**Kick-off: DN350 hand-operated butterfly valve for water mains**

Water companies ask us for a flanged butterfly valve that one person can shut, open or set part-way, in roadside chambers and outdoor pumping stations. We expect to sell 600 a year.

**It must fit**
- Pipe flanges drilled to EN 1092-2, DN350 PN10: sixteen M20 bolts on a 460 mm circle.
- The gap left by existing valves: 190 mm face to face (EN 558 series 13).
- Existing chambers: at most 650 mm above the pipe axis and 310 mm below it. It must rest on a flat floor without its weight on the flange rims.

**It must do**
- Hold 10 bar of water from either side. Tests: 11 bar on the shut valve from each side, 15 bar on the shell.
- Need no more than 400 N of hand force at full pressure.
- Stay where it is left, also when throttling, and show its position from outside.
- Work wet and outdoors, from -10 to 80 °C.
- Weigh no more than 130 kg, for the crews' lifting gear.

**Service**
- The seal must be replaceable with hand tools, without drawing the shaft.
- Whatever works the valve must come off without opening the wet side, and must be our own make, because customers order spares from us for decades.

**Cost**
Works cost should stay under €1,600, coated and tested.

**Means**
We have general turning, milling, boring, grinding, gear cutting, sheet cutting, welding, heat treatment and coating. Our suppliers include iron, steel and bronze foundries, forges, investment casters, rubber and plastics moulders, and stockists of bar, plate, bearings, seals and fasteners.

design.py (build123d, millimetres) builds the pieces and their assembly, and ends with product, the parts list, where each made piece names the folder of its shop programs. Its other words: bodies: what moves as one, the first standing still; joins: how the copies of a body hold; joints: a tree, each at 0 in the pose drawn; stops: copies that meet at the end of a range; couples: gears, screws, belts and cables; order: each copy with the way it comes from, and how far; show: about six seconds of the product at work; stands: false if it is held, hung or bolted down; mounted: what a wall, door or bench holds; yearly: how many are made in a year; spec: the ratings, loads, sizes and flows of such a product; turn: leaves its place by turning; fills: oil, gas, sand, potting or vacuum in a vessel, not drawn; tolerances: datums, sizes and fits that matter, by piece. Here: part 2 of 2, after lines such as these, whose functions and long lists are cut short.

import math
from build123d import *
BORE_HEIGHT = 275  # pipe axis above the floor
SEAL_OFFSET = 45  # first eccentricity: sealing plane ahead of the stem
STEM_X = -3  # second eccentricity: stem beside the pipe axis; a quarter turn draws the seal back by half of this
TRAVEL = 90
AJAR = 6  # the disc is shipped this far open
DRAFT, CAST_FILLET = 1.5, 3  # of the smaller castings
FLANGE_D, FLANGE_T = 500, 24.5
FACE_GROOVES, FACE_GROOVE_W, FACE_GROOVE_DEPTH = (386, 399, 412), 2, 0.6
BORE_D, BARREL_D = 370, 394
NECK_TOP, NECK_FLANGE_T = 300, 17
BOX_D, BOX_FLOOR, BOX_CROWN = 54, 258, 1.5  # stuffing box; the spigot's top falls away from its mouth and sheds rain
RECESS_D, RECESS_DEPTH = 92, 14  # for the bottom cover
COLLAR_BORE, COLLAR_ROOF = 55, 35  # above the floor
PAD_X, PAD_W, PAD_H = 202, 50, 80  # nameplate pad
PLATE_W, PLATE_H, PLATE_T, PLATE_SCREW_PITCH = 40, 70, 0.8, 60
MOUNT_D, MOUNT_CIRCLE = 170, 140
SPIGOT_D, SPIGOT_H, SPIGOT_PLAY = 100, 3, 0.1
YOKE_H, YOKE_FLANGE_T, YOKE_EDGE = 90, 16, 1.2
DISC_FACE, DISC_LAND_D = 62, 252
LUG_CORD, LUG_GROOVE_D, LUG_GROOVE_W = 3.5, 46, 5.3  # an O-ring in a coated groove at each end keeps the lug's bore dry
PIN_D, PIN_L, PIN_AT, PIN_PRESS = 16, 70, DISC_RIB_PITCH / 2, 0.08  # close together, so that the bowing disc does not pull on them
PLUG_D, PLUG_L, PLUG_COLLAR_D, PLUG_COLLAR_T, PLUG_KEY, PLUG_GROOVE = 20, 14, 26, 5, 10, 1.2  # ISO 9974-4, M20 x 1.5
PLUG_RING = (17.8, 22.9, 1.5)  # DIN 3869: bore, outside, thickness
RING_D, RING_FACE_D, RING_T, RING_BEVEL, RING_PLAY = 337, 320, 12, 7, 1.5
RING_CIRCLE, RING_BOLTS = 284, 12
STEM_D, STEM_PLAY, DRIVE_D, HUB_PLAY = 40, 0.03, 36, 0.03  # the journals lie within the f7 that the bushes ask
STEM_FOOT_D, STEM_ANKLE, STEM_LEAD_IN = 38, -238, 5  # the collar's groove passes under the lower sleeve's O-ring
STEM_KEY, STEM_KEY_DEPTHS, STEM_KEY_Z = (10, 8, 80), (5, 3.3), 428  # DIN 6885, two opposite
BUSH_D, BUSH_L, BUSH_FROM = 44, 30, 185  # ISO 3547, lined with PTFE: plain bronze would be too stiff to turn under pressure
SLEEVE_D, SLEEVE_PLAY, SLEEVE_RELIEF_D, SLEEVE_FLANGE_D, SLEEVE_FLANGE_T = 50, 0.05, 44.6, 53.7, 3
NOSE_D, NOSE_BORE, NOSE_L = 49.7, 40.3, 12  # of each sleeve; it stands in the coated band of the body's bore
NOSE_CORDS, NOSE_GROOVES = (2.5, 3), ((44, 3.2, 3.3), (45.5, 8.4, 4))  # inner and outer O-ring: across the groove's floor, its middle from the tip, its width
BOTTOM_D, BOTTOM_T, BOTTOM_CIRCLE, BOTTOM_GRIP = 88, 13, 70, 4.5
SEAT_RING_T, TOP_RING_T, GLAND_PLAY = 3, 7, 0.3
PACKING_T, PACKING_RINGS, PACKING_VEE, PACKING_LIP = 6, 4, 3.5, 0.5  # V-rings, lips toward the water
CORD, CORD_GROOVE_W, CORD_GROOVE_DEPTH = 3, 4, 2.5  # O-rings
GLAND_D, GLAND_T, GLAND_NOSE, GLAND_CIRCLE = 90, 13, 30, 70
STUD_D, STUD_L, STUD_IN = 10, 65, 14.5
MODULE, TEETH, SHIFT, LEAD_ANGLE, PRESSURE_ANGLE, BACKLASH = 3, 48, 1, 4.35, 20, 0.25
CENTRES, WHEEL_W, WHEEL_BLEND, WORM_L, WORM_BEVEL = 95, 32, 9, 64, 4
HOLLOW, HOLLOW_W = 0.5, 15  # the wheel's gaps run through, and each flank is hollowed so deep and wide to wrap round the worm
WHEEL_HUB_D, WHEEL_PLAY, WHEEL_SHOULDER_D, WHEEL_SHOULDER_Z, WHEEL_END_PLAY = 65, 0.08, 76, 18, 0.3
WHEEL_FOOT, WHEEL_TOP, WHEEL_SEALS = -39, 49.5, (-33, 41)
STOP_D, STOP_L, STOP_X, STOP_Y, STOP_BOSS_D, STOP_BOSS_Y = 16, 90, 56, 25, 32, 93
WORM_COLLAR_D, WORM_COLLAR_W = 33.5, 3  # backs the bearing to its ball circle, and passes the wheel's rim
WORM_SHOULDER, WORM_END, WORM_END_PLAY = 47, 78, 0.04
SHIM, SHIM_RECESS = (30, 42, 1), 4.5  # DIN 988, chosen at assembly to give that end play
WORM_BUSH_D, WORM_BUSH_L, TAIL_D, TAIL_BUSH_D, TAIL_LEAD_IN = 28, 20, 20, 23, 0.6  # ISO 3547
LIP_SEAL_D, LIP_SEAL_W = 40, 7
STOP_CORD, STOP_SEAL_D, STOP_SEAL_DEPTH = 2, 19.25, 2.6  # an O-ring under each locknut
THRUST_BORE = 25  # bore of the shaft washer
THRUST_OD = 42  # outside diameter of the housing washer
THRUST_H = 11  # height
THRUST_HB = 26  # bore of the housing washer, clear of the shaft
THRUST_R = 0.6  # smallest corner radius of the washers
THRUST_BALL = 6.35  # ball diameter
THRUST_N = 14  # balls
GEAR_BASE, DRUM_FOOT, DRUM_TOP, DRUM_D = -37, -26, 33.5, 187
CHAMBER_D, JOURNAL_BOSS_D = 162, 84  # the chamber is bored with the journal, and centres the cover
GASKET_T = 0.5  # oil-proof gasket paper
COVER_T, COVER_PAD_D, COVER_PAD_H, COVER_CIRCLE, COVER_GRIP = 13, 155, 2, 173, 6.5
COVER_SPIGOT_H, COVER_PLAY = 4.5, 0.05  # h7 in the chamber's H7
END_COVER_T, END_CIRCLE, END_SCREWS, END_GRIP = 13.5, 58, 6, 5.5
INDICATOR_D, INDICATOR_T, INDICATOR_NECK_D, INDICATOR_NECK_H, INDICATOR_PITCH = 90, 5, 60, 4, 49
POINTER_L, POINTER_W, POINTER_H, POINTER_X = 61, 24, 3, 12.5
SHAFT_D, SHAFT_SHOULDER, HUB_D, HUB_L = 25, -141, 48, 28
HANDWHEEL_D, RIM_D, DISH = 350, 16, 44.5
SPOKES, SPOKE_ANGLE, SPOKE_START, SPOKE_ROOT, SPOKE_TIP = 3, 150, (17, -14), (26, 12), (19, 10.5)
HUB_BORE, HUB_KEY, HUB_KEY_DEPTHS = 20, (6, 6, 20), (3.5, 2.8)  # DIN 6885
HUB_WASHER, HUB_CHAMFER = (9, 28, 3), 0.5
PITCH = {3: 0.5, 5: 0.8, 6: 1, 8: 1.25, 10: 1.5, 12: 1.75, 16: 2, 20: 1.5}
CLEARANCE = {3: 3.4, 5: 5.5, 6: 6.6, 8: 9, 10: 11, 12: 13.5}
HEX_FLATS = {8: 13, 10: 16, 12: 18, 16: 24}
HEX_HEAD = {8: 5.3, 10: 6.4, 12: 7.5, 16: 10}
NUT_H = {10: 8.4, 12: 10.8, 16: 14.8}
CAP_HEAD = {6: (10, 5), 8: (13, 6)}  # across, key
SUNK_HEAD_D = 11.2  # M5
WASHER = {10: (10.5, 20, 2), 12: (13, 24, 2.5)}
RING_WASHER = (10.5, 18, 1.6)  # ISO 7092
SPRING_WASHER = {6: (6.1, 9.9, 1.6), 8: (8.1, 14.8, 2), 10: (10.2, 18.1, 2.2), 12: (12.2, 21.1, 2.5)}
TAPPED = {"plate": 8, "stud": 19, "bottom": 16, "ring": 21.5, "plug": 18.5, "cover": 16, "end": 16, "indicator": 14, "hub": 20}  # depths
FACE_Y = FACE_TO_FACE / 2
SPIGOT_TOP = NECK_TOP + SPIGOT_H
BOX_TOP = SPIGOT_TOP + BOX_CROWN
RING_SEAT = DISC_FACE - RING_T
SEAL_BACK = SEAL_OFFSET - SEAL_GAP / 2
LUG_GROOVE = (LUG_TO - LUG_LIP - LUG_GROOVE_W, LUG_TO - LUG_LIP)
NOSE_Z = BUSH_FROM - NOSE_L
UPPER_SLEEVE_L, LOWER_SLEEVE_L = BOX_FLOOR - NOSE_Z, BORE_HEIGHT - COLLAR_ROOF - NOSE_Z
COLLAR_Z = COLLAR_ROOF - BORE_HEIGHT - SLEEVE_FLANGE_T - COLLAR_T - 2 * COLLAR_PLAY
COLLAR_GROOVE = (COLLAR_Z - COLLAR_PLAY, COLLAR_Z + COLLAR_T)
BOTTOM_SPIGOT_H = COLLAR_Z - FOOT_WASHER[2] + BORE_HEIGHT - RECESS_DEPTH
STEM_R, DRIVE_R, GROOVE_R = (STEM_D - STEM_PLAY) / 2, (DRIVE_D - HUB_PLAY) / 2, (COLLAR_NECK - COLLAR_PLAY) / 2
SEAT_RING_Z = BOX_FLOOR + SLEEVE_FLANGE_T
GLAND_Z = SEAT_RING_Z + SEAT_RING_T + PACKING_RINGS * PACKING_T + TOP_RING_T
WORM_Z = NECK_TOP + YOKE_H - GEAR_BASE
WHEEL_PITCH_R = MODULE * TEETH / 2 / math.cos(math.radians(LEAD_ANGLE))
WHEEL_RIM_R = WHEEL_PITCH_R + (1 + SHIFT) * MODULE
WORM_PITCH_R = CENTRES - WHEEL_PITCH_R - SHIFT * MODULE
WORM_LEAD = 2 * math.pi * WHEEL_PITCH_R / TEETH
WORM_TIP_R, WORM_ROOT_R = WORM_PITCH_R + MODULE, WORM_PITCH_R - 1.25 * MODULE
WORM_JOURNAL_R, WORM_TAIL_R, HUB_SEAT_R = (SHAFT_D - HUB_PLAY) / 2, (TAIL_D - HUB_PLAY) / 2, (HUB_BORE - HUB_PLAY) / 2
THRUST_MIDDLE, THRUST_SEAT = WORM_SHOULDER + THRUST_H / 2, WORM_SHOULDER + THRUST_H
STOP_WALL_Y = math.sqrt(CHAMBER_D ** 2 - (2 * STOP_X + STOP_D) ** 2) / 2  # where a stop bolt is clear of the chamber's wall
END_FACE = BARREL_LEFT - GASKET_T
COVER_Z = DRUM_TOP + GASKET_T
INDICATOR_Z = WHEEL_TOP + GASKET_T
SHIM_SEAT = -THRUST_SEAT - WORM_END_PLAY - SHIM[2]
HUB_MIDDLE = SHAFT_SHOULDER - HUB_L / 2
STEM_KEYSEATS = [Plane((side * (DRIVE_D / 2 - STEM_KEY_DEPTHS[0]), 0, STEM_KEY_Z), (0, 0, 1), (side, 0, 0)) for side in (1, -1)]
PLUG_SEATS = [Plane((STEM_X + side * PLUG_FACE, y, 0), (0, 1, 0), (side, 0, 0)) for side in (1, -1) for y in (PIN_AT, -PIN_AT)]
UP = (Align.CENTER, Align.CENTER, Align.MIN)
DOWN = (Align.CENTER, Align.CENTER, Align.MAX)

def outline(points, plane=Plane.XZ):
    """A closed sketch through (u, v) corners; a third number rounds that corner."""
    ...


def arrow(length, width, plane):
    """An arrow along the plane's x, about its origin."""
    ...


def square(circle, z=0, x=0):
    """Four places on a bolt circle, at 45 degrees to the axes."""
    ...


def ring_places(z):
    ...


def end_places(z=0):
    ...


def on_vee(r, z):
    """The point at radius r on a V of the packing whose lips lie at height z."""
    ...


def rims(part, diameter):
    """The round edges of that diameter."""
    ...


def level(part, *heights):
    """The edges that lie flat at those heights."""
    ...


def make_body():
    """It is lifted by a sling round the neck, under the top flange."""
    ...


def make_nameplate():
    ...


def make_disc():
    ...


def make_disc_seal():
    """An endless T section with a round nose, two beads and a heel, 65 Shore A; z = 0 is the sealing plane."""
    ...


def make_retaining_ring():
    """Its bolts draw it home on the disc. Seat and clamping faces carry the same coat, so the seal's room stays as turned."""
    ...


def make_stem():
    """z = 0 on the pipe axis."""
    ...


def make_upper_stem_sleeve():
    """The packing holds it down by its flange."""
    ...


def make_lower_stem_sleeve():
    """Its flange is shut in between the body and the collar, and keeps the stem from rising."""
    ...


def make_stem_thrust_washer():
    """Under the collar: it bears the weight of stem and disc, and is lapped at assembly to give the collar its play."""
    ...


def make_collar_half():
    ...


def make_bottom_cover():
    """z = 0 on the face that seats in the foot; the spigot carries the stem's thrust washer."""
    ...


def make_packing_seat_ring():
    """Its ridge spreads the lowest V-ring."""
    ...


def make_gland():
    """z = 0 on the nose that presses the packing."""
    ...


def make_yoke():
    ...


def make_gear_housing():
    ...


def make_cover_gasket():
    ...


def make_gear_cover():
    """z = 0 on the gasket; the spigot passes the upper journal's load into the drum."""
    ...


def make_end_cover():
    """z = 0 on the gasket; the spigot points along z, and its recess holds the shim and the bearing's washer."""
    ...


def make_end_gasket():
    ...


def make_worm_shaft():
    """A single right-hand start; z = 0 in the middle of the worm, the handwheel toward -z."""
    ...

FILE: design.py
def tooth_gap(z, stock=0):
    """The gap about +x at height z: what the worm's thread, cut at that height, rolls out of the wheel, less any stock on its flanks."""
    lead, slope = WORM_LEAD / 2 / math.pi, math.tan(math.radians(PRESSURE_ANGLE))
    root, tip = WORM_TIP_R + MODULE / 4, WORM_TIP_R + MODULE / 8

    def flank(depth, side):
        reach = tip - depth
        r, x = math.hypot(reach, z), CENTRES - reach
        on_thread = lead * math.asin(z / r) + side * (WORM_LEAD / 4 - stock - (r - WORM_PITCH_R) * slope)
        in_contact = (WHEEL_PITCH_R - x) / (lead * z / r ** 2 + side * slope * reach / r)
        return Vector(x, in_contact).rotate(Axis.Z, math.degrees((on_thread - in_contact) / WHEEL_PITCH_R))

    with BuildSketch(Plane.XY.offset(z)) as gap:
        with BuildLine():
            height = WHEEL_RIM_R - MODULE / 6 - CENTRES + tip
            left, right = [Spline(*[flank(height * k / 6, side) for k in range(7)]) for side in (1, -1)]
            ThreePointArc(left @ 0, (CENTRES - root, lead * math.atan(z / root)), right @ 0)
            Line(left @ 1, right @ 1)
        make_face()
    return gap.sketch


def hobbed_gap():
    """One gap of the wheel: through on the helix, and hollowed in the middle of the face."""
    twist = math.degrees(math.tan(math.radians(LEAD_ANGLE)) / WHEEL_PITCH_R)
    hollow = [tooth_gap(HOLLOW_W * k / 4) for k in range(-2, 3)]
    lower, upper = [Location((0, 0, z), (0, 0, z * twist)) * tooth_gap(0, HOLLOW) for z in (-WHEEL_SHOULDER_Z, WHEEL_SHOULDER_Z)]
    with BuildPart() as gap:
        for sections in ([lower, hollow[0]], hollow, [hollow[-1], upper]):
            loft(sections)
    return gap.part


def quadrant_outline():
    """The toothed quarter between its two stop flanks, blended into the hub."""
    with BuildSketch() as quadrant:
        Circle(WHEEL_RIM_R)
        with Locations((STOP_Y, STOP_Y)):
            Rectangle(2 * WHEEL_RIM_R, 2 * WHEEL_RIM_R, align=Align.MAX, mode=Mode.INTERSECT)
        with Locations(Rot(0, 0, 225)):
            Circle(WHEEL_SHOULDER_D / 2)
        fillet(quadrant.vertices().sort_by_distance((0, 0, 0))[:2], WHEEL_BLEND)
    return quadrant.sketch


def make_worm_wheel():
    """A quadrant, drawn as it stands when the valve is shut; its two flat flanks meet the stop bolts."""
    hub, root = (WHEEL_HUB_D - WHEEL_PLAY) / 2, WHEEL_HUB_D / 2 - CORD_GROOVE_DEPTH
    pitch, gaps = 360 / TEETH, 18  # a tooth stands in the middle; the outermost gaps trim the corners
    gap = hobbed_gap()
    lower, upper = [[(hub, z - CORD_GROOVE_W / 2), (root, z - CORD_GROOVE_W / 2), (root, z + CORD_GROOVE_W / 2), (hub, z + CORD_GROOVE_W / 2)] for z in WHEEL_SEALS]
    with BuildPart() as wheel:
        extrude(quadrant_outline(), WHEEL_W / 2, both=True)
        with PolarLocations(0, gaps, 270 - (TRAVEL + (gaps - 1) * pitch) / 2, gaps * pitch):
            add(gap, mode=Mode.SUBTRACT)
        revolve(outline([(0, WHEEL_FOOT), (hub - 1, WHEEL_FOOT), (hub, WHEEL_FOOT + 1), *lower, (hub, -WHEEL_SHOULDER_Z), (WHEEL_SHOULDER_D / 2, -WHEEL_SHOULDER_Z),
                         (WHEEL_SHOULDER_D / 2, WHEEL_SHOULDER_Z), (hub, WHEEL_SHOULDER_Z), *upper, (hub, WHEEL_TOP - 1), (hub - 1, WHEEL_TOP), (0, WHEEL_TOP)]), Axis.Z)
        Hole(DRIVE_D / 2)
        chamfer(rims(wheel, DRIVE_D), 1)
        with BuildSketch():
            Rectangle(DRIVE_D + 2 * STEM_KEY_DEPTHS[1], STEM_KEY[0])
        extrude(amount=WHEEL_TOP, both=True, mode=Mode.SUBTRACT)
        with Locations((0, 0, WHEEL_TOP)):
            with GridLocations(0, INDICATOR_PITCH, 1, 2):
                Cylinder(5 / 2, TAPPED["indicator"], align=DOWN, mode=Mode.SUBTRACT)
    return wheel.part


def make_indicator_gasket():
    """Keeps rain out of the hub's bore and keyway."""
    with BuildPart() as gasket:
        with BuildSketch():
            Circle(INDICATOR_NECK_D / 2)
            with GridLocations(0, INDICATOR_PITCH, 1, 2):
                Circle(CLEARANCE[5] / 2, mode=Mode.SUBTRACT)
        extrude(amount=GASKET_T)
    return gasket.part


def indicator_casting():
    """The pointer lies parallel to the disc."""
    top = INDICATOR_NECK_H + INDICATOR_T
    with BuildPart() as indicator:
        revolve(outline([(0, 0), (INDICATOR_NECK_D / 2, 0), (INDICATOR_NECK_D / 2 + 0.5, INDICATOR_NECK_H, 2.5), (INDICATOR_D / 2, INDICATOR_NECK_H, 1.5),
                         (INDICATOR_D / 2, top, 2), (0, top)]), Axis.Z)
        extrude(arrow(POINTER_L, POINTER_W, Plane((POINTER_X, 0, top))), POINTER_H, dir=(0, 0, 1), taper=10)
        fillet(level(indicator, top).filter_by(lambda edge: not edge.is_closed), 2)
    return indicator.part


def make_indicator():
    with BuildPart() as indicator:
        add(indicator_casting())
        with Locations((0, 0, INDICATOR_NECK_H + INDICATOR_T)):
            with GridLocations(0, INDICATOR_PITCH, 1, 2):
                CounterSinkHole(CLEARANCE[5] / 2, SUNK_HEAD_D / 2, counter_sink_angle=90)
    return indicator.part


def handwheel_casting():
    """z = 0 on the hub's face at the shaft's shoulder; the rim is dished toward -z."""
    rim = (HANDWHEEL_D - RIM_D) / 2
    with BuildPart() as spoke:
        for (x, z), (width, depth) in ((SPOKE_START, SPOKE_ROOT), ((rim, -DISH), SPOKE_TIP)):
            with BuildSketch(Plane((x, 0, z), (0, 1, 0), (1, 0, 0))):
                Ellipse(width / 2, depth / 2)
        loft()
    with BuildPart() as wheel:
        revolve(outline([(0, 0), (HUB_D / 2 - 0.5, 0, 2), (HUB_D / 2 + 0.5, -HUB_L, 2), (0, -HUB_L)], Plane.XZ.rotated((0, 0, 180))), Axis.Z)
        with Locations((0, 0, -DISH)):
            Torus(rim, RIM_D / 2, rotation=(0, 0, 180))
        with PolarLocations(0, SPOKES):
            add(spoke.part)
        fillet(wheel.edges(Select.NEW), CAST_FILLET)
    return wheel.part


def make_handwheel():
    with BuildPart() as wheel:
        add(handwheel_casting())
        Hole(HUB_BORE / 2)
        chamfer(rims(wheel, HUB_BORE), HUB_CHAMFER)
        with BuildSketch():
            Rectangle(HUB_BORE / 2 + HUB_KEY_DEPTHS[1], HUB_KEY[0], align=(Align.MIN, Align.CENTER))
        extrude(amount=-HUB_L, mode=Mode.SUBTRACT)
    return wheel.part


# Standard parts


def hexagon(d, height):
    """The chamfered hexagon of a head or nut, standing on z = 0."""
    flats = HEX_FLATS[d] / 2
    with BuildPart() as head:
        with BuildSketch():
            RegularPolygon(flats, 6, major_radius=False)
        extrude(amount=height)
        revolve(outline([(0, 0), (0.97 * flats, 0), (1.2 * flats, 0.14 * flats), (1.2 * flats, height - 0.14 * flats), (0.97 * flats, height), (0, height)]), Axis.Z, mode=Mode.INTERSECT)
    return head.part


def shank(d, length):
    return outline([(0, 0), (d / 2, 0), (d / 2, 0.6 - length), (d / 2 - 0.6, -length), (0, -length)])


def make_hex_bolt(d, length):
    with BuildPart() as bolt:
        add(hexagon(d, HEX_HEAD[d]))
        revolve(shank(d, length), Axis.Z)
    return bolt.part


def make_nut(d):
    with BuildPart() as nut:
        add(hexagon(d, NUT_H[d]))
        Hole(d / 2)
    return nut.part


def make_cap_screw(d, length):
    across, key = CAP_HEAD[d]
    with BuildPart() as screw:
        Cylinder(across / 2, d, align=UP)
        chamfer(level(screw, d), d / 12)
        revolve(shank(d, length), Axis.Z)
        with BuildSketch(Plane.XY.offset(d)):
            RegularPolygon(key / 2, 6, major_radius=False)
        extrude(amount=-0.55 * d, mode=Mode.SUBTRACT)
    return screw.part


def make_sunk_screw(d, length):
    with BuildPart() as screw:
        Cone(d / 2, SUNK_HEAD_D / 2, (SUNK_HEAD_D - d) / 2, align=DOWN)
        revolve(shank(d, length), Axis.Z)
        with BuildSketch():
            RegularPolygon(0.3 * d, 6, major_radius=False)
        extrude(amount=-0.44 * d, mode=Mode.SUBTRACT)
    return screw.part


def make_plate_screw():
    with BuildPart() as screw:
        Cylinder(2.8, 2.4, align=UP)
        fillet(level(screw, 2.4), 1.2)
        revolve(shank(3, 6), Axis.Z)
        with BuildSketch(Plane.XY.offset(2.4)):
            Rectangle(3, 0.7)
            Rectangle(0.7, 3)
        extrude(amount=-1.4, mode=Mode.SUBTRACT)
    return screw.part


def make_pin(d, length):
    with BuildPart() as pin:
        Cylinder(d / 2, length, align=UP)
        chamfer(rims(pin, d), d / 10)
    return pin.part


def make_grooved_pin():
    with BuildPart() as pin:
        add(make_pin(PIN_D + PIN_PRESS, PIN_L))
        with BuildSketch():
            with PolarLocations(PIN_D / 2, 3, 60):
                Rectangle(PIN_D / 10, PIN_D / 10, rotation=45)
        extrude(amount=PIN_L, mode=Mode.SUBTRACT)
    return pin.part


def make_pin_plug():
    """z = 0 under the collar; the ring lies in the collar's groove, round the thread's undercut."""
    r, neck, groove, collar = PLUG_D / 2, PLUG_RING[0] / 2, PLUG_RING[1] / 2 + 0.25, PLUG_COLLAR_D / 2
    with BuildPart() as plug:
        revolve(outline([(0, -PLUG_L), (r - 1, -PLUG_L), (r, 1 - PLUG_L), (r, -2), (neck, -1), (neck, PLUG_GROOVE), (groove, PLUG_GROOVE), (groove, 0), (collar, 0),
                         (collar, PLUG_COLLAR_T - 0.5), (collar - 0.5, PLUG_COLLAR_T), (0, PLUG_COLLAR_T)]), Axis.Z)
        with BuildSketch(Plane.XY.offset(PLUG_COLLAR_T)):
            RegularPolygon(PLUG_KEY / 2, 6, major_radius=False)
        extrude(amount=-0.75 * PLUG_KEY, mode=Mode.SUBTRACT)
    return plug.part


def make_stud():
    with BuildPart() as stud:
        Cylinder(STUD_D / 2, STUD_L, align=DOWN)
        chamfer(rims(stud, STUD_D), 0.6)
    return stud.part


def make_washer(bore, outside, thickness):
    with BuildPart() as washer:
        Cylinder(outside / 2, thickness, align=UP)
        Hole(bore / 2)
    return washer.part


def make_spring_washer(d):
    bore, outside, thickness = SPRING_WASHER[d]
    with BuildPart() as washer:
        Cylinder(outside / 2, thickness, align=UP)
        Hole(bore / 2)
        with Locations(Location((outside / 2, 0, thickness / 2), (30, 0, 0))):
            Box(outside / 2, 0.6, 4 * thickness, mode=Mode.SUBTRACT)
    return washer.part


def make_key(width, height, length):
    with BuildPart() as key:
        with BuildSketch():
            SlotOverall(length, width)
        extrude(amount=height)
        chamfer(level(key, 0, height), width / 20)
    return key.part


def make_o_ring(bore, cord=CORD):
    with BuildPart() as ring:
        Torus((bore + cord) / 2, cord / 2)
    return ring.part


def make_packing_ring():
    inner, outer, middle = DRIVE_D / 2, BOX_D / 2, (DRIVE_D + BOX_D) / 4
    with BuildPart() as ring:
        revolve(outline([*[on_vee(r, 0) for r in (inner - PACKING_LIP, middle, outer + PACKING_LIP)], *[on_vee(r, PACKING_T) for r in (outer, middle, inner)]]), Axis.Z)
    return ring.part


def make_packing_top_ring():
    inner, outer, middle = DRIVE_D / 2 + GLAND_PLAY / 2, BOX_D / 2 - GLAND_PLAY / 2, (DRIVE_D + BOX_D) / 4
    with BuildPart() as ring:
        revolve(outline([*[on_vee(r, 0) for r in (inner, middle, outer)], (outer, TOP_RING_T), (inner, TOP_RING_T)]), Axis.Z)
    return ring.part


def make_wrapped_bush(bore, outside, length):
    with BuildPart() as bush:
        Cylinder(outside / 2, length, align=UP)
        Hole(bore / 2)
        chamfer(bush.edges().filter_by(GeomType.CIRCLE), 0.3)
    return bush.part


def thrust_helper(bore, outside):
    with BuildPart() as washer:
        Cylinder(outside / 2, (THRUST_H - 0.55 * THRUST_BALL) / 2, align=(Align.CENTER, Align.CENTER, Align.MIN))
        Cylinder(bore / 2, THRUST_H, mode=Mode.SUBTRACT)
        fillet(washer.edges().filter_by(GeomType.CIRCLE).group_by(Axis.Z)[0], THRUST_R)
        with Locations((0, 0, THRUST_H / 2 + 0.02 * THRUST_BALL - 0.02)):
            Torus((THRUST_BORE + THRUST_OD) / 4, 0.52 * THRUST_BALL, mode=Mode.SUBTRACT)  # the groove that the balls run in
    return washer.part


def make_thrust_housing_washer():
    return thrust_helper(THRUST_HB, THRUST_OD)


def make_thrust_balls():
    with BuildPart() as balls:
        Cylinder((THRUST_BORE + THRUST_OD) / 4 + 0.58 * THRUST_BALL, 0.35 * THRUST_BALL)  # the cage
        Cylinder((THRUST_BORE + THRUST_OD) / 4 - 0.58 * THRUST_BALL, THRUST_H, mode=Mode.SUBTRACT)
        with PolarLocations((THRUST_BORE + THRUST_OD) / 4, THRUST_N):
            Sphere(THRUST_BALL / 2)
    return Pos(0, 0, THRUST_H / 2) * balls.part


def make_thrust_shaft_washer():
    return Location((0, 0, THRUST_H), (180, 0, 0)) * thrust_helper(THRUST_BORE, THRUST_OD - 0.2)


def make_lip_seal():
    """The air side lies on z = 0."""
    r, room = SHAFT_D / 2, (LIP_SEAL_D - SHAFT_D) / 2
    case = [(0.93, 0), (1, 0.1), (1, 0.9), (0.93, 1), (0.76, 1), (0.72, 0.95), (0.72, 0.28)]
    lip = [(0.3, 0.28), (0.25, 0.42), (0.3, 0.56), (0.3, 0.76), (0.36, 0.8), (0.36, 0.88), (0.3, 0.95), (0.23, 0.95), (0, 0.72), (0.205, 0.28)]
    dust_lip = [(0.21, 0.18), (0, 0.1), (0, 0.04), (0.22, 0)]
    with BuildPart() as seal:
        revolve(outline([*[(r + a * room, b * LIP_SEAL_W) for a, b in case], *[(r + a * LIP_SEAL_W, b * LIP_SEAL_W) for a, b in lip + dust_lip]]), Axis.Z)
    return seal.part


# Frames of the assembly
ON_BODY = Pos(0, 0, BORE_HEIGHT)
ON_NECK = ON_BODY * Pos(STEM_X, 0, 0)
ON_STEM = ON_NECK * Rot(0, 0, AJAR)
ON_DISC = ON_STEM * Pos(-STEM_X, 0, 0) * Rot(90, 0, 0)
ON_FOOT = Pos(STEM_X, 0, RECESS_DEPTH)
ON_PAD = ON_BODY * Plane.YZ.offset(PAD_X).location
ON_GEARBOX = ON_NECK * Pos(0, 0, WORM_Z)
ON_WHEEL = ON_STEM * Pos(0, 0, WORM_Z)
ON_BARREL = ON_GEARBOX * Pos(0, -CENTRES, 0) * Plane.YZ.location
ON_WORM = ON_BARREL * Rot(0, 0, SPOKE_ANGLE)
OVER = Rot(180, 0, 0)
IN_KEYWAY = Plane((0, 0, 0), (0, 0, 1), (1, 0, 0)).location

if __name__ == "__main__":
    collar_half, stem_bush = make_collar_half(), make_wrapped_bush(STEM_D, BUSH_D, BUSH_L)
    ring_bolt, yoke_bolt, gearbox_screw, stop_bolt = make_hex_bolt(10, 30), make_hex_bolt(12, 50), make_hex_bolt(12, 40), make_hex_bolt(STOP_D, STOP_L)
    cap_m6, cap_m8, sunk_screw, plate_screw = make_cap_screw(6, 20), make_cap_screw(8, 16), make_sunk_screw(5, 20), make_plate_screw()
    nut_m10, nut_m12, stop_nut, stud = make_nut(10), make_nut(12), make_nut(STOP_D), make_stud()
    washer_m10, washer_m12, ring_washer = make_washer(*WASHER[10]), make_washer(*WASHER[12]), make_washer(*RING_WASHER)
    lock_m6, lock_m8, lock_m10, lock_m12 = make_spring_washer(6), make_spring_washer(8), make_spring_washer(10), make_spring_washer(12)
    disc_pin, stem_key, packing_ring = make_grooved_pin(), make_key(*STEM_KEY), make_packing_ring()
    hub_o_ring, bottom_o_ring = make_o_ring(WHEEL_HUB_D - 2 * CORD_GROOVE_DEPTH), make_o_ring(COLLAR_BORE - 2 * CORD_GROOVE_DEPTH)
    stop_o_ring = make_o_ring(STOP_D, STOP_CORD)
    stem_o_ring, sleeve_o_ring = make_o_ring(NOSE_GROOVES[0][0] - 2 * NOSE_CORDS[0], NOSE_CORDS[0]), make_o_ring(NOSE_GROOVES[1][0], NOSE_CORDS[1])
    lug_o_ring, pin_plug, plug_ring = make_o_ring(LUG_GROOVE_D - 2 * LUG_CORD, LUG_CORD), make_pin_plug(), make_washer(*PLUG_RING)
    housing_washer, shaft_washer, balls = make_thrust_housing_washer(), make_thrust_shaft_washer(), make_thrust_balls()
    thrust_places = [ON_BARREL * Pos(0, 0, THRUST_SEAT) * OVER, ON_BARREL * Pos(0, 0, -THRUST_SEAT)]
    gland_top, under_neck, under_yoke = GLAND_Z + GLAND_NOSE + GLAND_T, NECK_TOP - NECK_FLANGE_T, NECK_TOP + YOKE_H - YOKE_FLANGE_T
    plain_t, lock_t = WASHER[12][2], SPRING_WASHER[12][2]

    assembly = Compound(children=[
        ON_BODY * make_body(),  # Body-1
        ON_PAD * make_nameplate(),  # Nameplate-1
        *[ON_PAD * Pos(0, side * PLATE_SCREW_PITCH / 2, PLATE_T) * plate_screw for side in (1, -1)],  # Nameplate screw
        *[ON_NECK * Pos(0, 0, z) * stem_bush for z in (BUSH_FROM, -BUSH_FROM - BUSH_L)],  # Stem bush
        ON_NECK * Pos(0, 0, BOX_FLOOR) * OVER * make_upper_stem_sleeve(),  # Upper stem sleeve-1
        Pos(STEM_X, 0, COLLAR_ROOF) * make_lower_stem_sleeve(),  # Lower stem sleeve-1
        *[ON_NECK * Pos(0, 0, side * (NOSE_Z + NOSE_GROOVES[0][1])) * stem_o_ring for side in (1, -1)],  # Stem O-ring
        *[ON_NECK * Pos(0, 0, side * (NOSE_Z + NOSE_GROOVES[1][1])) * sleeve_o_ring for side in (1, -1)],  # Sleeve O-ring
        ON_DISC * make_disc(),  # Disc-1
        ON_DISC * Pos(0, 0, SEAL_OFFSET) * make_disc_seal(),  # Disc seal-1
        ON_DISC * Pos(0, 0, RING_SEAT) * make_retaining_ring(),  # Retaining ring-1
        *[ON_DISC * place * ring_washer for place in ring_places(DISC_FACE)],  # Ring washer
        *[ON_DISC * place * ring_bolt for place in ring_places(DISC_FACE + RING_WASHER[2])],  # Ring bolt
        ON_STEM * make_stem(),  # Stem-1
        *[ON_STEM * Location((-PIN_L / 2, 0, z), (0, 90, 0)) * disc_pin for z in (PIN_AT, -PIN_AT)],  # Disc pin
        *[ON_DISC * seat.location * pin_plug for seat in PLUG_SEATS],  # Pin plug
        *[ON_DISC * seat.location * Pos(0, 0, PLUG_GROOVE - PLUG_RING[2]) * plug_ring for seat in PLUG_SEATS],  # Pin plug seal
        *[ON_STEM * Pos(0, 0, flank + LUG_CORD / 2) * lug_o_ring for flank in (LUG_GROOVE[0], -LUG_GROOVE[1])],  # Lug O-ring
        *[ON_STEM * Location((0, 0, COLLAR_Z), (0, 0, angle)) * collar_half for angle in (0, 180)],  # Collar half
        *[ON_STEM * seat.location * stem_key for seat in STEM_KEYSEATS],  # Stem key
        ON_FOOT * Pos(0, 0, BOTTOM_SPIGOT_H) * make_stem_thrust_washer(),  # Stem thrust washer-1
        ON_FOOT * make_bottom_cover(),  # Bottom cover-1
        ON_FOOT * Pos(0, 0, BOTTOM_SPIGOT_H / 2) * bottom_o_ring,  # Bottom O-ring-1
        *[ON_FOOT * Pos(p) * OVER * cap_m8 for p in square(BOTTOM_CIRCLE, -BOTTOM_GRIP)],  # Bottom screw
        ON_NECK * Pos(0, 0, SEAT_RING_Z) * make_packing_seat_ring(),  # Packing seat ring-1
        *[ON_NECK * Pos(0, 0, SEAT_RING_Z + SEAT_RING_T + k * PACKING_T) * packing_ring for k in range(PACKING_RINGS)],  # Packing ring
        ON_NECK * Pos(0, 0, GLAND_Z - TOP_RING_T) * make_packing_top_ring(),  # Packing top ring-1
        ON_NECK * Pos(0, 0, GLAND_Z) * make_gland(),  # Gland-1
        *[ON_NECK * Pos(p) * stud for p in square(GLAND_CIRCLE, SPIGOT_TOP - STUD_IN + STUD_L)],  # Gland stud
        *[ON_NECK * Pos(p) * washer_m10 for p in square(GLAND_CIRCLE, gland_top)],  # Gland washer
        *[ON_NECK * Pos(p) * lock_m10 for p in square(GLAND_CIRCLE, gland_top + WASHER[10][2])],  # Gland spring washer
        *[ON_NECK * Pos(p) * nut_m10 for p in square(GLAND_CIRCLE, gland_top + WASHER[10][2] + SPRING_WASHER[10][2])],  # Gland nut
        ON_NECK * Pos(0, 0, NECK_TOP) * make_yoke(),  # Yoke-1
        *[ON_NECK * Pos(p) * yoke_bolt for p in square(MOUNT_CIRCLE, NECK_TOP + YOKE_FLANGE_T)],  # Yoke bolt
        *[ON_NECK * Pos(p) * OVER * lock_m12 for p in square(MOUNT_CIRCLE, under_neck) + square(MOUNT_CIRCLE, under_yoke - plain_t)],  # Spring washer
        *[ON_NECK * Pos(p) * OVER * nut_m12 for p in square(MOUNT_CIRCLE, under_neck - lock_t)],  # Yoke nut
        *[ON_NECK * Pos(p) * OVER * washer_m12 for p in square(MOUNT_CIRCLE, under_yoke)],  # Gearbox washer
        *[ON_NECK * Pos(p) * OVER * gearbox_screw for p in square(MOUNT_CIRCLE, under_yoke - plain_t - lock_t)],  # Gearbox screw
        ON_GEARBOX * make_gear_housing(),  # Gear housing-1
        ON_WORM * make_worm_shaft(),  # Worm shaft-1
        *[place * housing_washer for place in thrust_places],  # Thrust bearing housing washer
        *[place * balls for place in thrust_places],  # Thrust bearing balls
        *[place * shaft_washer for place in thrust_places],  # Thrust bearing shaft washer
        thrust_places[0] * Pos(0, 0, -WORM_BUSH_L - 0.5) * make_wrapped_bush(TAIL_D, TAIL_BUSH_D, WORM_BUSH_L),  # Worm tail bush-1
        ON_BARREL * Pos(0, 0, SHIM_SEAT - WORM_BUSH_L - 0.5) * make_wrapped_bush(SHAFT_D, WORM_BUSH_D, WORM_BUSH_L),  # Worm bush-1
        ON_BARREL * Pos(0, 0, SHIM_SEAT) * make_washer(*SHIM),  # Worm shim-1
        ON_BARREL * Pos(0, 0, END_FACE) * make_end_gasket(),  # End gasket-1
        ON_BARREL * Pos(0, 0, END_FACE) * make_end_cover(),  # End cover-1
        ON_BARREL * Pos(0, 0, END_FACE - END_COVER_T + 0.5) * make_lip_seal(),  # Shaft seal-1
        *[ON_BARREL * Pos(p) * OVER * lock_m6 for p in end_places(END_FACE - END_GRIP)],  # End spring washer
        *[ON_BARREL * Pos(p) * OVER * cap_m6 for p in end_places(END_FACE - END_GRIP - SPRING_WASHER[6][2])],  # End screw

        ON_WHEEL * make_worm_wheel(),  # Worm wheel-1
        *[ON_WHEEL * Pos(0, 0, z) * hub_o_ring for z in WHEEL_SEALS],  # Hub O-ring
        ON_GEARBOX * Pos(0, 0, DRUM_TOP) * make_cover_gasket(),  # Cover gasket-1
        ON_GEARBOX * Pos(0, 0, COVER_Z) * make_gear_cover(),  # Gear cover-1
        *[ON_GEARBOX * Pos(p) * cap_m6 for p in square(COVER_CIRCLE, COVER_Z + COVER_GRIP)],  # Cover screw
        *[ON_GEARBOX * Location((x, STOP_Y + STOP_L, 0), (-90, 0, 0)) * stop_bolt for x in (-STOP_X, STOP_X)],  # Stop bolt
        *[ON_GEARBOX * Location((x, STOP_BOSS_Y, 0), (-90, 0, 0)) * stop_nut for x in (-STOP_X, STOP_X)],  # Stop locknut
        *[ON_GEARBOX * Location((x, STOP_BOSS_Y - STOP_SEAL_DEPTH / 2, 0), (-90, 0, 0)) * stop_o_ring for x in (-STOP_X, STOP_X)],  # Stop O-ring
        ON_WHEEL * Pos(0, 0, WHEEL_TOP) * make_indicator_gasket(),  # Indicator gasket-1
        ON_WHEEL * Pos(0, 0, INDICATOR_Z) * make_indicator(),  # Indicator-1
        *[ON_WHEEL * Pos(0, side * INDICATOR_PITCH / 2, INDICATOR_Z + INDICATOR_NECK_H + INDICATOR_T) * sunk_screw for side in (1, -1)],  # Indicator screw
        ON_WORM * Pos(HUB_BORE / 2 - HUB_KEY_DEPTHS[0], 0, HUB_MIDDLE) * IN_KEYWAY * make_key(*HUB_KEY),  # Handwheel key-1
        ON_WORM * Pos(0, 0, SHAFT_SHOULDER) * make_handwheel(),  # Handwheel-1
        ON_WORM * Pos(0, 0, SHAFT_SHOULDER - HUB_L) * OVER * make_washer(*HUB_WASHER),  # Handwheel washer-1
        ON_WORM * Pos(0, 0, SHAFT_SHOULDER - HUB_L - HUB_WASHER[2]) * OVER * lock_m8,  # Handwheel spring washer-1
        ON_WORM * Pos(0, 0, SHAFT_SHOULDER - HUB_L - HUB_WASHER[2] - SPRING_WASHER[8][2]) * OVER * make_hex_bolt(8, 16),  # Handwheel screw-1
    ])


# The product

BLUE = "#2ba3ec paint"
ABOVE, BELOW, LEFT, RIGHT, AHEAD, BEHIND = [0, 0, 1], [0, 0, -1], [-1, 0, 0], [1, 0, 0], [0, -1, 0], [0, 1, 0]
ALONG_DISC = Vector(1, 0, 0).rotate(Axis.Z, AJAR)
DISC_FRONT = Vector(0, -1, 0).rotate(Axis.Z, AJAR)
SHUT, OPEN = -AJAR, TRAVEL - AJAR
RATED_BAR, RATED_TORQUE = 10, 760  # N m to open at that pressure: seat 310, offset 290, bushes 135, stem seals 25; 285 N at the handwheel's rim
PIN_PLUG = "screw plug ISO 9974-4 M20x1.5, stainless A4, hexagon socket 10, with captive EPDM ring"
THRUST_BEARING = "thrust ball bearing 51105, 25 x 42 x 11"


def made(name, material, finish=BLUE, **more):
    return {name: {"folder": name.lower().replace(" ", "_"), "material": material, "finish": finish, **more}}


def tapped(d, mouth, way, depth):
    return {"male": False, "d": d, "pitch": PITCH[d], "from": list(mouth), "to": list(Vector(mouth) + Vector(way) * depth)}


def stainless(standard):
    return {"bought": standard, "material": "stainless steel 304", "finish": "stainless steel"}


def copies(name, last, first=1):
    return [f"{name}-{k}" for k in range(first, last + 1)]


def put(names, way, travel):
    return {"put": [names] if isinstance(names, str) else names, "from": list(way), "travel": travel}


def from_the_side(name, lift):
    """Four fasteners of the yoke: each comes in from its own side, then along its hole."""
    return [{"put": [f"{name}-{k}"], "path": [[0, 0, lift], [x, y, 0]]} for k, (x, y, _) in enumerate(square(MOUNT_CIRCLE), 1)]


def fit(at, size, **more):
    return {"at": list(at), "size": size, **more}


product = {
    "name": "Double eccentric flanged butterfly valve DN350 PN10 with worm gearbox",
    "yearly": 600,
    "pieces": {
        **made("Body", "ductile iron", threads=[tapped(STUD_D, p, BELOW, TAPPED["stud"]) for p in square(GLAND_CIRCLE, BOX_TOP, STEM_X)]),
        **made("Nameplate", "stainless steel 304", "stainless steel"),
        **made("Upper stem sleeve", "bronze CuSn12", "bronze"),
        **made("Lower stem sleeve", "bronze CuSn12", "bronze"),
        **made("Disc", "ductile iron", threads=[tapped(PLUG_D, seat.origin, -seat.z_dir, TAPPED["plug"]) for seat in PLUG_SEATS]),
        **made("Disc seal", "rubber EPDM", "black rubber"),
        **made("Retaining ring", "mild steel S235"),
        **made("Stem", "stainless steel 420", "stainless steel"),
        **made("Collar half", "stainless steel 420", "stainless steel"),
        **made("Stem thrust washer", "bronze CuSn12", "bronze"),
        **made("Bottom cover", "ductile iron"),
        **made("Packing seat ring", "stainless steel 304", "stainless steel"),
        **made("Gland", "ductile iron"),
        **made("Yoke", "ductile iron"),
        **made("Gear housing", "ductile iron", threads=[tapped(STOP_D, (x, STOP_BOSS_Y, 0), AHEAD, STOP_BOSS_Y - STOP_WALL_Y) for x in (-STOP_X, STOP_X)]),
        **made("Worm shaft", "steel C45", "zinc steel"),
        **made("End gasket", "card", "dark grey card"),
        **made("End cover", "ductile iron"),
        **made("Worm wheel", "ductile iron GJS-600", "blackened steel"),
        **made("Cover gasket", "card", "dark grey card"),
        **made("Gear cover", "ductile iron"),
        **made("Indicator gasket", "card", "dark grey card"),
        **made("Indicator", "ductile iron"),
        **made("Handwheel", "ductile iron"),
        "Nameplate screw": stainless("ISO7045 M3x6"),
        "Stem bush": {"bought": "wrapped composite bush 40 x 44 x 30, bronze-backed", "material": "bronze strip with sintered bronze and PTFE lining", "finish": "bronze", "grams": 66},
        "Ring washer": {**stainless("small plain washer ISO 7092 M10, 10.5 x 18 x 1.6, stainless A2"), "grams": 2.1},
        "Ring bolt": stainless("ISO4017 M10x30"),  # 20 N m, with a thread lock that also seals the tapped hole
        "Disc pin": {"bought": "grooved pin ISO 8740 16 x 70, stainless A1", "material": "stainless steel 303", "finish": "stainless steel", "grams": 109},
        "Pin plug": {"bought": PIN_PLUG, "material": "stainless steel 316", "finish": "stainless steel", "grams": 48,
                     "threads": [{"male": True, "d": PLUG_D, "pitch": PITCH[PLUG_D], "from": [0, 0, -2], "to": [0, 0, -PLUG_L]}]},  # 25 N m, with the same thread lock
        "Pin plug seal": {"bought": PIN_PLUG, "material": "rubber EPDM", "finish": "black rubber", "grams": 0.3},
        "Lug O-ring": {"bought": "ORING 39x3.5", "material": "rubber EPDM"},
        "Stem key": {"bought": "parallel key DIN6885 A 10 x 8 x 80, steel C45", "material": "steel C45", "finish": "bright steel", "grams": 49},
        "Stem O-ring": {"bought": "ORING 39x2.5", "material": "rubber EPDM"},
        "Sleeve O-ring": {"bought": "ORING 45x3", "material": "rubber EPDM"},
        "Bottom O-ring": {"bought": "ORING 50x3", "material": "rubber EPDM"},
        "Bottom screw": stainless("ISO4762 M8x16"),  # with medium thread lock
        "Packing ring": {"bought": "chevron packing V-ring 36 x 54, EPDM", "material": "rubber EPDM", "finish": "black rubber", "grams": 9},
        "Packing top ring": {"bought": "female adapter for chevron packing 36 x 54, acetal", "material": "acetal (POM)", "finish": "white plastic", "grams": 9},
        "Gland stud": stainless("ROD M10x65"),  # with strong thread lock in the body, so that it stays when its nut is turned
        "Gland washer": stainless("ISO7089 M10"),
        "Gland spring washer": {**stainless("spring lock washer M10, DIN 127 B, 10.2 x 18.1 x 2.2, stainless A2"), "grams": 2.9},
        "Gland nut": stainless("ISO4032 M10"),
        "Yoke bolt": {"bought": "ISO4017 M12x50"},
        "Spring washer": {"bought": "spring lock washer M12, DIN 127 B, 12.2 x 21.1 x 2.5", "material": "zinc steel", "finish": "zinc steel", "grams": 4},
        "Yoke nut": {"bought": "ISO4032 M12"},
        "Gearbox washer": {"bought": "ISO7089 M12"},
        "Gearbox screw": {"bought": "ISO4017 M12x40"},  # with sealant in the thread, which opens into the grease
        "Thrust bearing housing washer": {"bought": THRUST_BEARING, "material": "bearing steel 100Cr6", "finish": "ground steel", "grams": 22.2},
        "Thrust bearing balls": {"bought": THRUST_BEARING, "material": "bearing steel 100Cr6", "finish": "bright steel", "grams": 15},
        "Thrust bearing shaft washer": {"bought": THRUST_BEARING, "material": "bearing steel 100Cr6", "finish": "ground steel", "grams": 22.8},
        "Worm bush": {"bought": "wrapped composite bush 25 x 28 x 20", "material": "mild steel strip with sintered bronze and PTFE lining", "finish": "tin-plated steel", "grams": 18.7},
        "Worm tail bush": {"bought": "wrapped composite bush 20 x 23 x 20", "material": "mild steel strip with sintered bronze and PTFE lining", "finish": "tin-plated steel", "grams": 15.2},
        "Worm shim": {"bought": "shim ring 30 x 42 x 1, steel, DIN 988", "material": "steel strip, cold rolled", "finish": "steel", "grams": 5.3},
        "Shaft seal": {"bought": "rotary shaft seal 25 x 40 x 7, type AS, nbr", "material": "rubber NBR", "finish": "black rubber", "grams": 11.8},
        "End screw": stainless("ISO4762 M6x20"),
        "End spring washer": {**stainless("spring lock washer M6, DIN 7980, square section, 6.1 x 9.9 x 1.6, stainless A2"), "grams": 0.5},
        "Hub O-ring": {"bought": "ORING 60x3", "material": "rubber NBR"},
        "Cover screw": stainless("ISO4762 M6x20"),
        "Stop bolt": stainless("ISO4017 M16x90"),  # with sealant in the thread, which would lead past its O-ring
        "Stop locknut": stainless("ISO4032 M16"),
        "Stop O-ring": {"bought": "ORING 16x2", "material": "rubber NBR"},
        "Indicator screw": stainless("ISO10642 M5x20"),  # with medium thread lock
        "Handwheel key": {"bought": "parallel key DIN6885 A 6 x 6 x 20, steel C45", "material": "steel C45", "finish": "bright steel", "grams": 5.3},
        "Handwheel washer": {"bought": "extra large washer ISO 7094 M8, 9 x 28 x 3, zinc steel", "material": "mild steel", "finish": "zinc steel", "grams": 13},
        "Handwheel spring washer": {"bought": "spring lock washer M8, DIN 127 B, 8.1 x 14.8 x 2", "material": "zinc steel", "finish": "zinc steel", "grams": 1.6},
        "Handwheel screw": {"bought": "ISO4017 M8x16"},
    },
    "bodies": {
        "frame": ["Body-1"],
        "disc": ["Disc-1", "Disc seal-1", "Retaining ring-1", *copies("Ring washer", RING_BOLTS), *copies("Ring bolt", RING_BOLTS), "Stem-1", *copies("Disc pin", 2),
                 *copies("Pin plug", 4), *copies("Pin plug seal", 4), *copies("Lug O-ring", 2),
                 *copies("Collar half", 2), *copies("Stem key", 2), "Worm wheel-1", *copies("Hub O-ring", 2), "Indicator gasket-1", "Indicator-1", *copies("Indicator screw", 2)],
        "handwheel": ["Worm shaft-1", *copies("Thrust bearing shaft washer", 2), *copies("Thrust bearing balls", 2),
                      "Handwheel key-1", "Handwheel-1", "Handwheel washer-1", "Handwheel spring washer-1", "Handwheel screw-1"],
    },
    "joins": [
        # wrapped bushes and the shaft seal are sold over size; they are drawn as they sit in their bores
        ["Stem bush-1", "Upper stem sleeve-1", "press"],
        ["Stem bush-2", "Lower stem sleeve-1", "press"],
        *[[pin, host, "press"] for pin in copies("Disc pin", 2) for host in ("Disc-1", "Stem-1")],
        *[[washer, "Worm shaft-1", "press"] for washer in copies("Thrust bearing shaft washer", 2)],  # a push fit, js6, against the collar
        ["Worm tail bush-1", "Gear housing-1", "press"],
        ["Worm bush-1", "End cover-1", "press"],
        ["Shaft seal-1", "End cover-1", "press"],
    ],
    "joints": [
        {"name": "handwheel", "type": "hinge", "on": "frame", "moves": "handwheel", "at": list(ON_BARREL.position), "axis": LEFT, "range": [SHUT * TEETH, OPEN * TEETH]},
        {"name": "disc", "type": "hinge", "on": "frame", "moves": "disc", "at": list(ON_NECK.position), "axis": ABOVE, "range": [SHUT, OPEN]},
    ],
    "couples": [{"follows": "disc", "drive": "handwheel", "ratio": 1 / TEETH, "between": ["Worm wheel-1", "Worm shaft-1"]}],  # clockwise shuts; the worm holds any setting
    "stops": [
        {"joint": "disc", "at": SHUT, "between": ["Worm wheel-1", "Stop bolt-1"]},
        {"joint": "disc", "at": OPEN, "between": ["Worm wheel-1", "Stop bolt-2"]},
    ],
    "order": [
        {"put": ["Body-1"]},
        {"group": "disc", "steps": [
            {"put": ["Disc-1"]},
            put("Disc seal-1", DISC_FRONT, 30),
            put("Retaining ring-1", DISC_FRONT, 20),
            put(copies("Ring washer", RING_BOLTS), DISC_FRONT, 10),
            put(copies("Ring bolt", RING_BOLTS), DISC_FRONT, 35),
            put("Lug O-ring-1", ABOVE, 15),
            put("Lug O-ring-2", BELOW, 15),
        ]},
        put("@disc", BEHIND, 200),
        {"group": "upper sleeve", "steps": [{"put": ["Upper stem sleeve-1"]}, put("Stem bush-1", ABOVE, 85), put("Stem O-ring-1", BELOW, 15), put("Sleeve O-ring-1", BELOW, 15)]},
        put("@upper sleeve", ABOVE, 140),
        {"group": "stem", "steps": [
            {"put": ["Stem-1"]},  # with silicone valve grease, so that it slides through the O-rings
            {"group": "lower sleeve", "steps": [{"put": ["Lower stem sleeve-1"]}, put("Stem bush-2", BELOW, 65), put("Stem O-ring-2", ABOVE, 15), put("Sleeve O-ring-2", ABOVE, 15)]},
            put("@lower sleeve", BELOW, 90),
            put("Collar half-1", ALONG_DISC, 30),
            put("Collar half-2", -ALONG_DISC, 30),
        ]},
        put("@stem", BELOW, 760),
        {"put": copies("Disc pin", 2), "path": [list(ALONG_DISC * 95), [0, 120, 0]]},
        *[{"put": [f"Pin plug-{k}", f"Pin plug seal-{k}"], "path": [list(ALONG_DISC * 25 * seat.z_dir.X), [0, 125, 0]]} for k, seat in enumerate(PLUG_SEATS, 1)],
        put("Stem thrust washer-1", BELOW, 35),
        {"group": "bottom cover", "steps": [{"put": ["Bottom cover-1"]}, put("Bottom O-ring-1", ABOVE, 15)]},
        put("@bottom cover", BELOW, 35),
        put(copies("Bottom screw", 4), BELOW, 35),
        put("Packing seat ring-1", ABOVE, 225),
        *[put(ring, ABOVE, 225) for ring in copies("Packing ring", PACKING_RINGS)],
        put("Packing top ring-1", ABOVE, 225),
        put(copies("Gland stud", 4), ABOVE, 180),
        put("Gland-1", ABOVE, 190),
        put(copies("Gland washer", 4), ABOVE, 135),
        put(copies("Gland spring washer", 4), ABOVE, 135),
        put(copies("Gland nut", 4), ABOVE, 135),
        put("Stem key-1", ALONG_DISC, 80),
        put("Stem key-2", -ALONG_DISC, 80),
        put("Yoke-1", ABOVE, 185),
        *from_the_side("Yoke bolt", 50.25),
        *from_the_side("Spring washer", -19),
        *from_the_side("Yoke nut", -16),
        {"group": "gearbox", "steps": [
            {"put": ["Gear housing-1"]},
            put("Worm tail bush-1", LEFT, 180),
            put("Thrust bearing housing washer-1", LEFT, 160),  # laid in grease, with the barrel upright
            put("Thrust bearing balls-1", LEFT, 160),
            # both shaft washers are pressed on at the bench, with the worm's other collar on the anvil
            {"group": "worm", "steps": [{"put": ["Worm shaft-1"]}, put("Thrust bearing shaft washer-1", RIGHT, 40), put("Thrust bearing shaft washer-2", LEFT, 130)]},
            put("@worm", LEFT, 180),
            put("Thrust bearing balls-2", LEFT, 130),
            put("Thrust bearing housing washer-2", LEFT, 130),
            put("End gasket-1", LEFT, 95),
            {"group": "end cover", "steps": [{"put": ["End cover-1"]}, put("Worm bush-1", RIGHT, 30), put("Shaft seal-1", LEFT, 15), put("Worm shim-1", RIGHT, 15)]},
            put("@end cover", LEFT, 120),
            put(copies("End spring washer", END_SCREWS), LEFT, 105),
            put(copies("End screw", END_SCREWS), LEFT, 105),
            {"group": "wheel", "steps": [{"put": ["Worm wheel-1"]}, put("Hub O-ring-1", BELOW, 15), put("Hub O-ring-2", ABOVE, 15)]},
            # the wheel is lowered with its teeth turned clear of the worm, which then winds it into mesh
            {**put("@wheel", ABOVE, 80), "turn": {"at": list(ON_GEARBOX.position), "axis": ABOVE, "angle": -60}},
            put("Cover gasket-1", ABOVE, 25),
            put("Gear cover-1", ABOVE, 45),
            put(copies("Cover screw", 4), ABOVE, 35),
            *[step for k in (1, 2) for step in (
                {"group": f"stop {k}", "steps": [{"put": [f"Stop bolt-{k}"]}, put(f"Stop locknut-{k}", AHEAD, STOP_L), put(f"Stop O-ring-{k}", AHEAD, STOP_L)]},
                put(f"@stop {k}", BEHIND, 80))],
        ]},
        put("@gearbox", ABOVE, 100),
        *[{"group": f"screw and washers-{k}", "steps": [{"put": [f"Gearbox screw-{k}"]}, put(f"Spring washer-{k + 4}", ABOVE, 45), put(f"Gearbox washer-{k}", ABOVE, 45)]}
          for k in range(1, 5)],
        *from_the_side("@screw and washers", -36),
        put("Indicator gasket-1", ABOVE, 15),
        put("Indicator-1", ABOVE, 15),
        put(copies("Indicator screw", 2), ABOVE, 30),
        put("Handwheel key-1", Vector(0, 1, 0).rotate(Axis.X, SPOKE_ANGLE), 20),
        put("Handwheel-1", LEFT, 40),
        put("Handwheel washer-1", LEFT, 35),
        put("Handwheel spring washer-1", LEFT, 35),
        put("Handwheel screw-1", LEFT, 50),
        put("Nameplate-1", RIGHT, 60),
        put(copies("Nameplate screw", 2), RIGHT, 60),
    ],
    "show": [
        {"move": {"handwheel": SHUT * TEETH}, "seconds": 0.6},
        {"move": {"handwheel": OPEN * TEETH}, "seconds": 3},
        {"move": {"handwheel": 0}, "seconds": 2.6},
    ],
    "fills": [{"in": "Gear housing-1", "of": "grease", "litres": 0.45}],  # two thirds of the free room, which covers the mesh
    "stands": False,
    "mounted": ["Body-1"],  # between two pipe flanges
    "tolerances": {
        # the seat is turned with the front face and the bore, and the stem's bores are placed from these: that sets the seal's squeeze
        "Body": {"datums": [[0, -FACE_Y, (BORE_D + FACE_GROOVES[0]) / 4], [0, FLANGE_T / 2 - FACE_Y, BORE_D / 2], [STEM_X, MOUNT_CIRCLE / 2, NECK_TOP]],
                 "features": [*[fit((STEM_X, SLEEVE_D / 2, side * (BUSH_FROM + BUSH_L / 2)), "H7", position=0.1) for side in (-1, 1)],
                              fit((STEM_X, BOX_D / 2, GLAND_Z), "H9", ra=1.6),
                              {"at": [0, FACE_Y, (BORE_D + FACE_GROOVES[0]) / 4], "place": 1}]},
        "Disc": {"datums": [[0, RING_D / 2 - 2, SEAL_BACK], [0, DISC_LAND_D / 2, DISC_FACE - RING_T / 2], [STEM_X, LUG_GROOVE[0] - 10, STEM_D / 2]],
                 "features": [fit((STEM_X, LUG_GROOVE[0] - 10, STEM_D / 2), "H7", position=0.1)]},
        **{f"{name} stem sleeve": {"features": [fit((0, BUSH_D / 2, length - NOSE_L - BUSH_L / 2), "H7")]} for name, length in (("Upper", UPPER_SLEEVE_L), ("Lower", LOWER_SLEEVE_L))},
        "Stem": {"datums": [[0, STEM_R, BUSH_FROM + BUSH_L / 2], [0, (GROOVE_R + STEM_FOOT_D / 2) / 2, COLLAR_GROOVE[1]], [0, PIN_D / 2, PIN_AT]]},
        "Yoke": {"datums": [[0, MOUNT_CIRCLE / 2, 0], [SPIGOT_D / 2, 0, YOKE_FLANGE_T / 2], list(square(MOUNT_CIRCLE + CLEARANCE[12], YOKE_FLANGE_T / 2)[0])]},
        "Worm shaft": {"datums": [[0, WORM_JOURNAL_R, END_FACE], [0, (SHAFT_D + WORM_COLLAR_D) / 4, WORM_SHOULDER]],
                       "features": [fit((0, SHAFT_D / 2, side * (WORM_SHOULDER + THRUST_H / 4)), "js6") for side in (-1, 1)]},
        "Worm wheel": {"datums": [[0, (WHEEL_HUB_D + WHEEL_SHOULDER_D) / 4, -WHEEL_SHOULDER_Z], [0, DRIVE_D / 2, 0], [DRIVE_D / 2 + 1, STEM_KEY[0] / 2, 0]]},
        "Gear housing": {"features": [fit((0, CHAMBER_D / 2, DRUM_TOP - COVER_SPIGOT_H / 2), "H7")]},
        "Gear cover": {"features": [fit((0, (CHAMBER_D - COVER_PLAY) / 2, -COVER_SPIGOT_H / 2), "h7")]},
        "End cover": {"features": [fit((WORM_BUSH_D / 2, 0, WORM_BUSH_L / 2), "H7")]},
        "together": [["Disc", "Stem"]],
    },
    "spec": {
        "size": [FLANGE_D, None, BORE_HEIGHT + WORM_Z + HANDWHEEL_D / 2],
        "grams": 114000,
        "use": "outdoor, wet",
        "celsius": [-10, 80],
        "mates": [*[["Body-1", "PN10 flange 350", [0, side * FACE_Y, BORE_HEIGHT], [0, side, 0]] for side in (-1, 1)],
                  ["Body-1", "PCD 460"], ["Stem-1", "keyed shaft 36"], ["Worm wheel-1", "keyed hub 36"],
                  ["Worm shaft-1", "keyed shaft 20"], ["Handwheel-1", "keyed hub 20"]],
        "work": [{"drive": "handwheel", "by": "arm", "out": "disc", "travel": TRAVEL, "newtons": 1000 * RATED_TORQUE}],  # N mm
        "loads": [{"in": "Body-1", "bar": 1.5 * RATED_BAR}, {"joint": "disc", "newton_metres": RATED_TORQUE}],
        "flows": [{"of": "water", "bar": RATED_BAR, "in": [-100, FACE_Y - 5, BORE_HEIGHT], "out": [-100, 5 - FACE_Y, BORE_HEIGHT],
                   "open": {"handwheel": OPEN * TEETH}, "shut": {"handwheel": SHUT * TEETH}, "bore": 120}],
    },
}
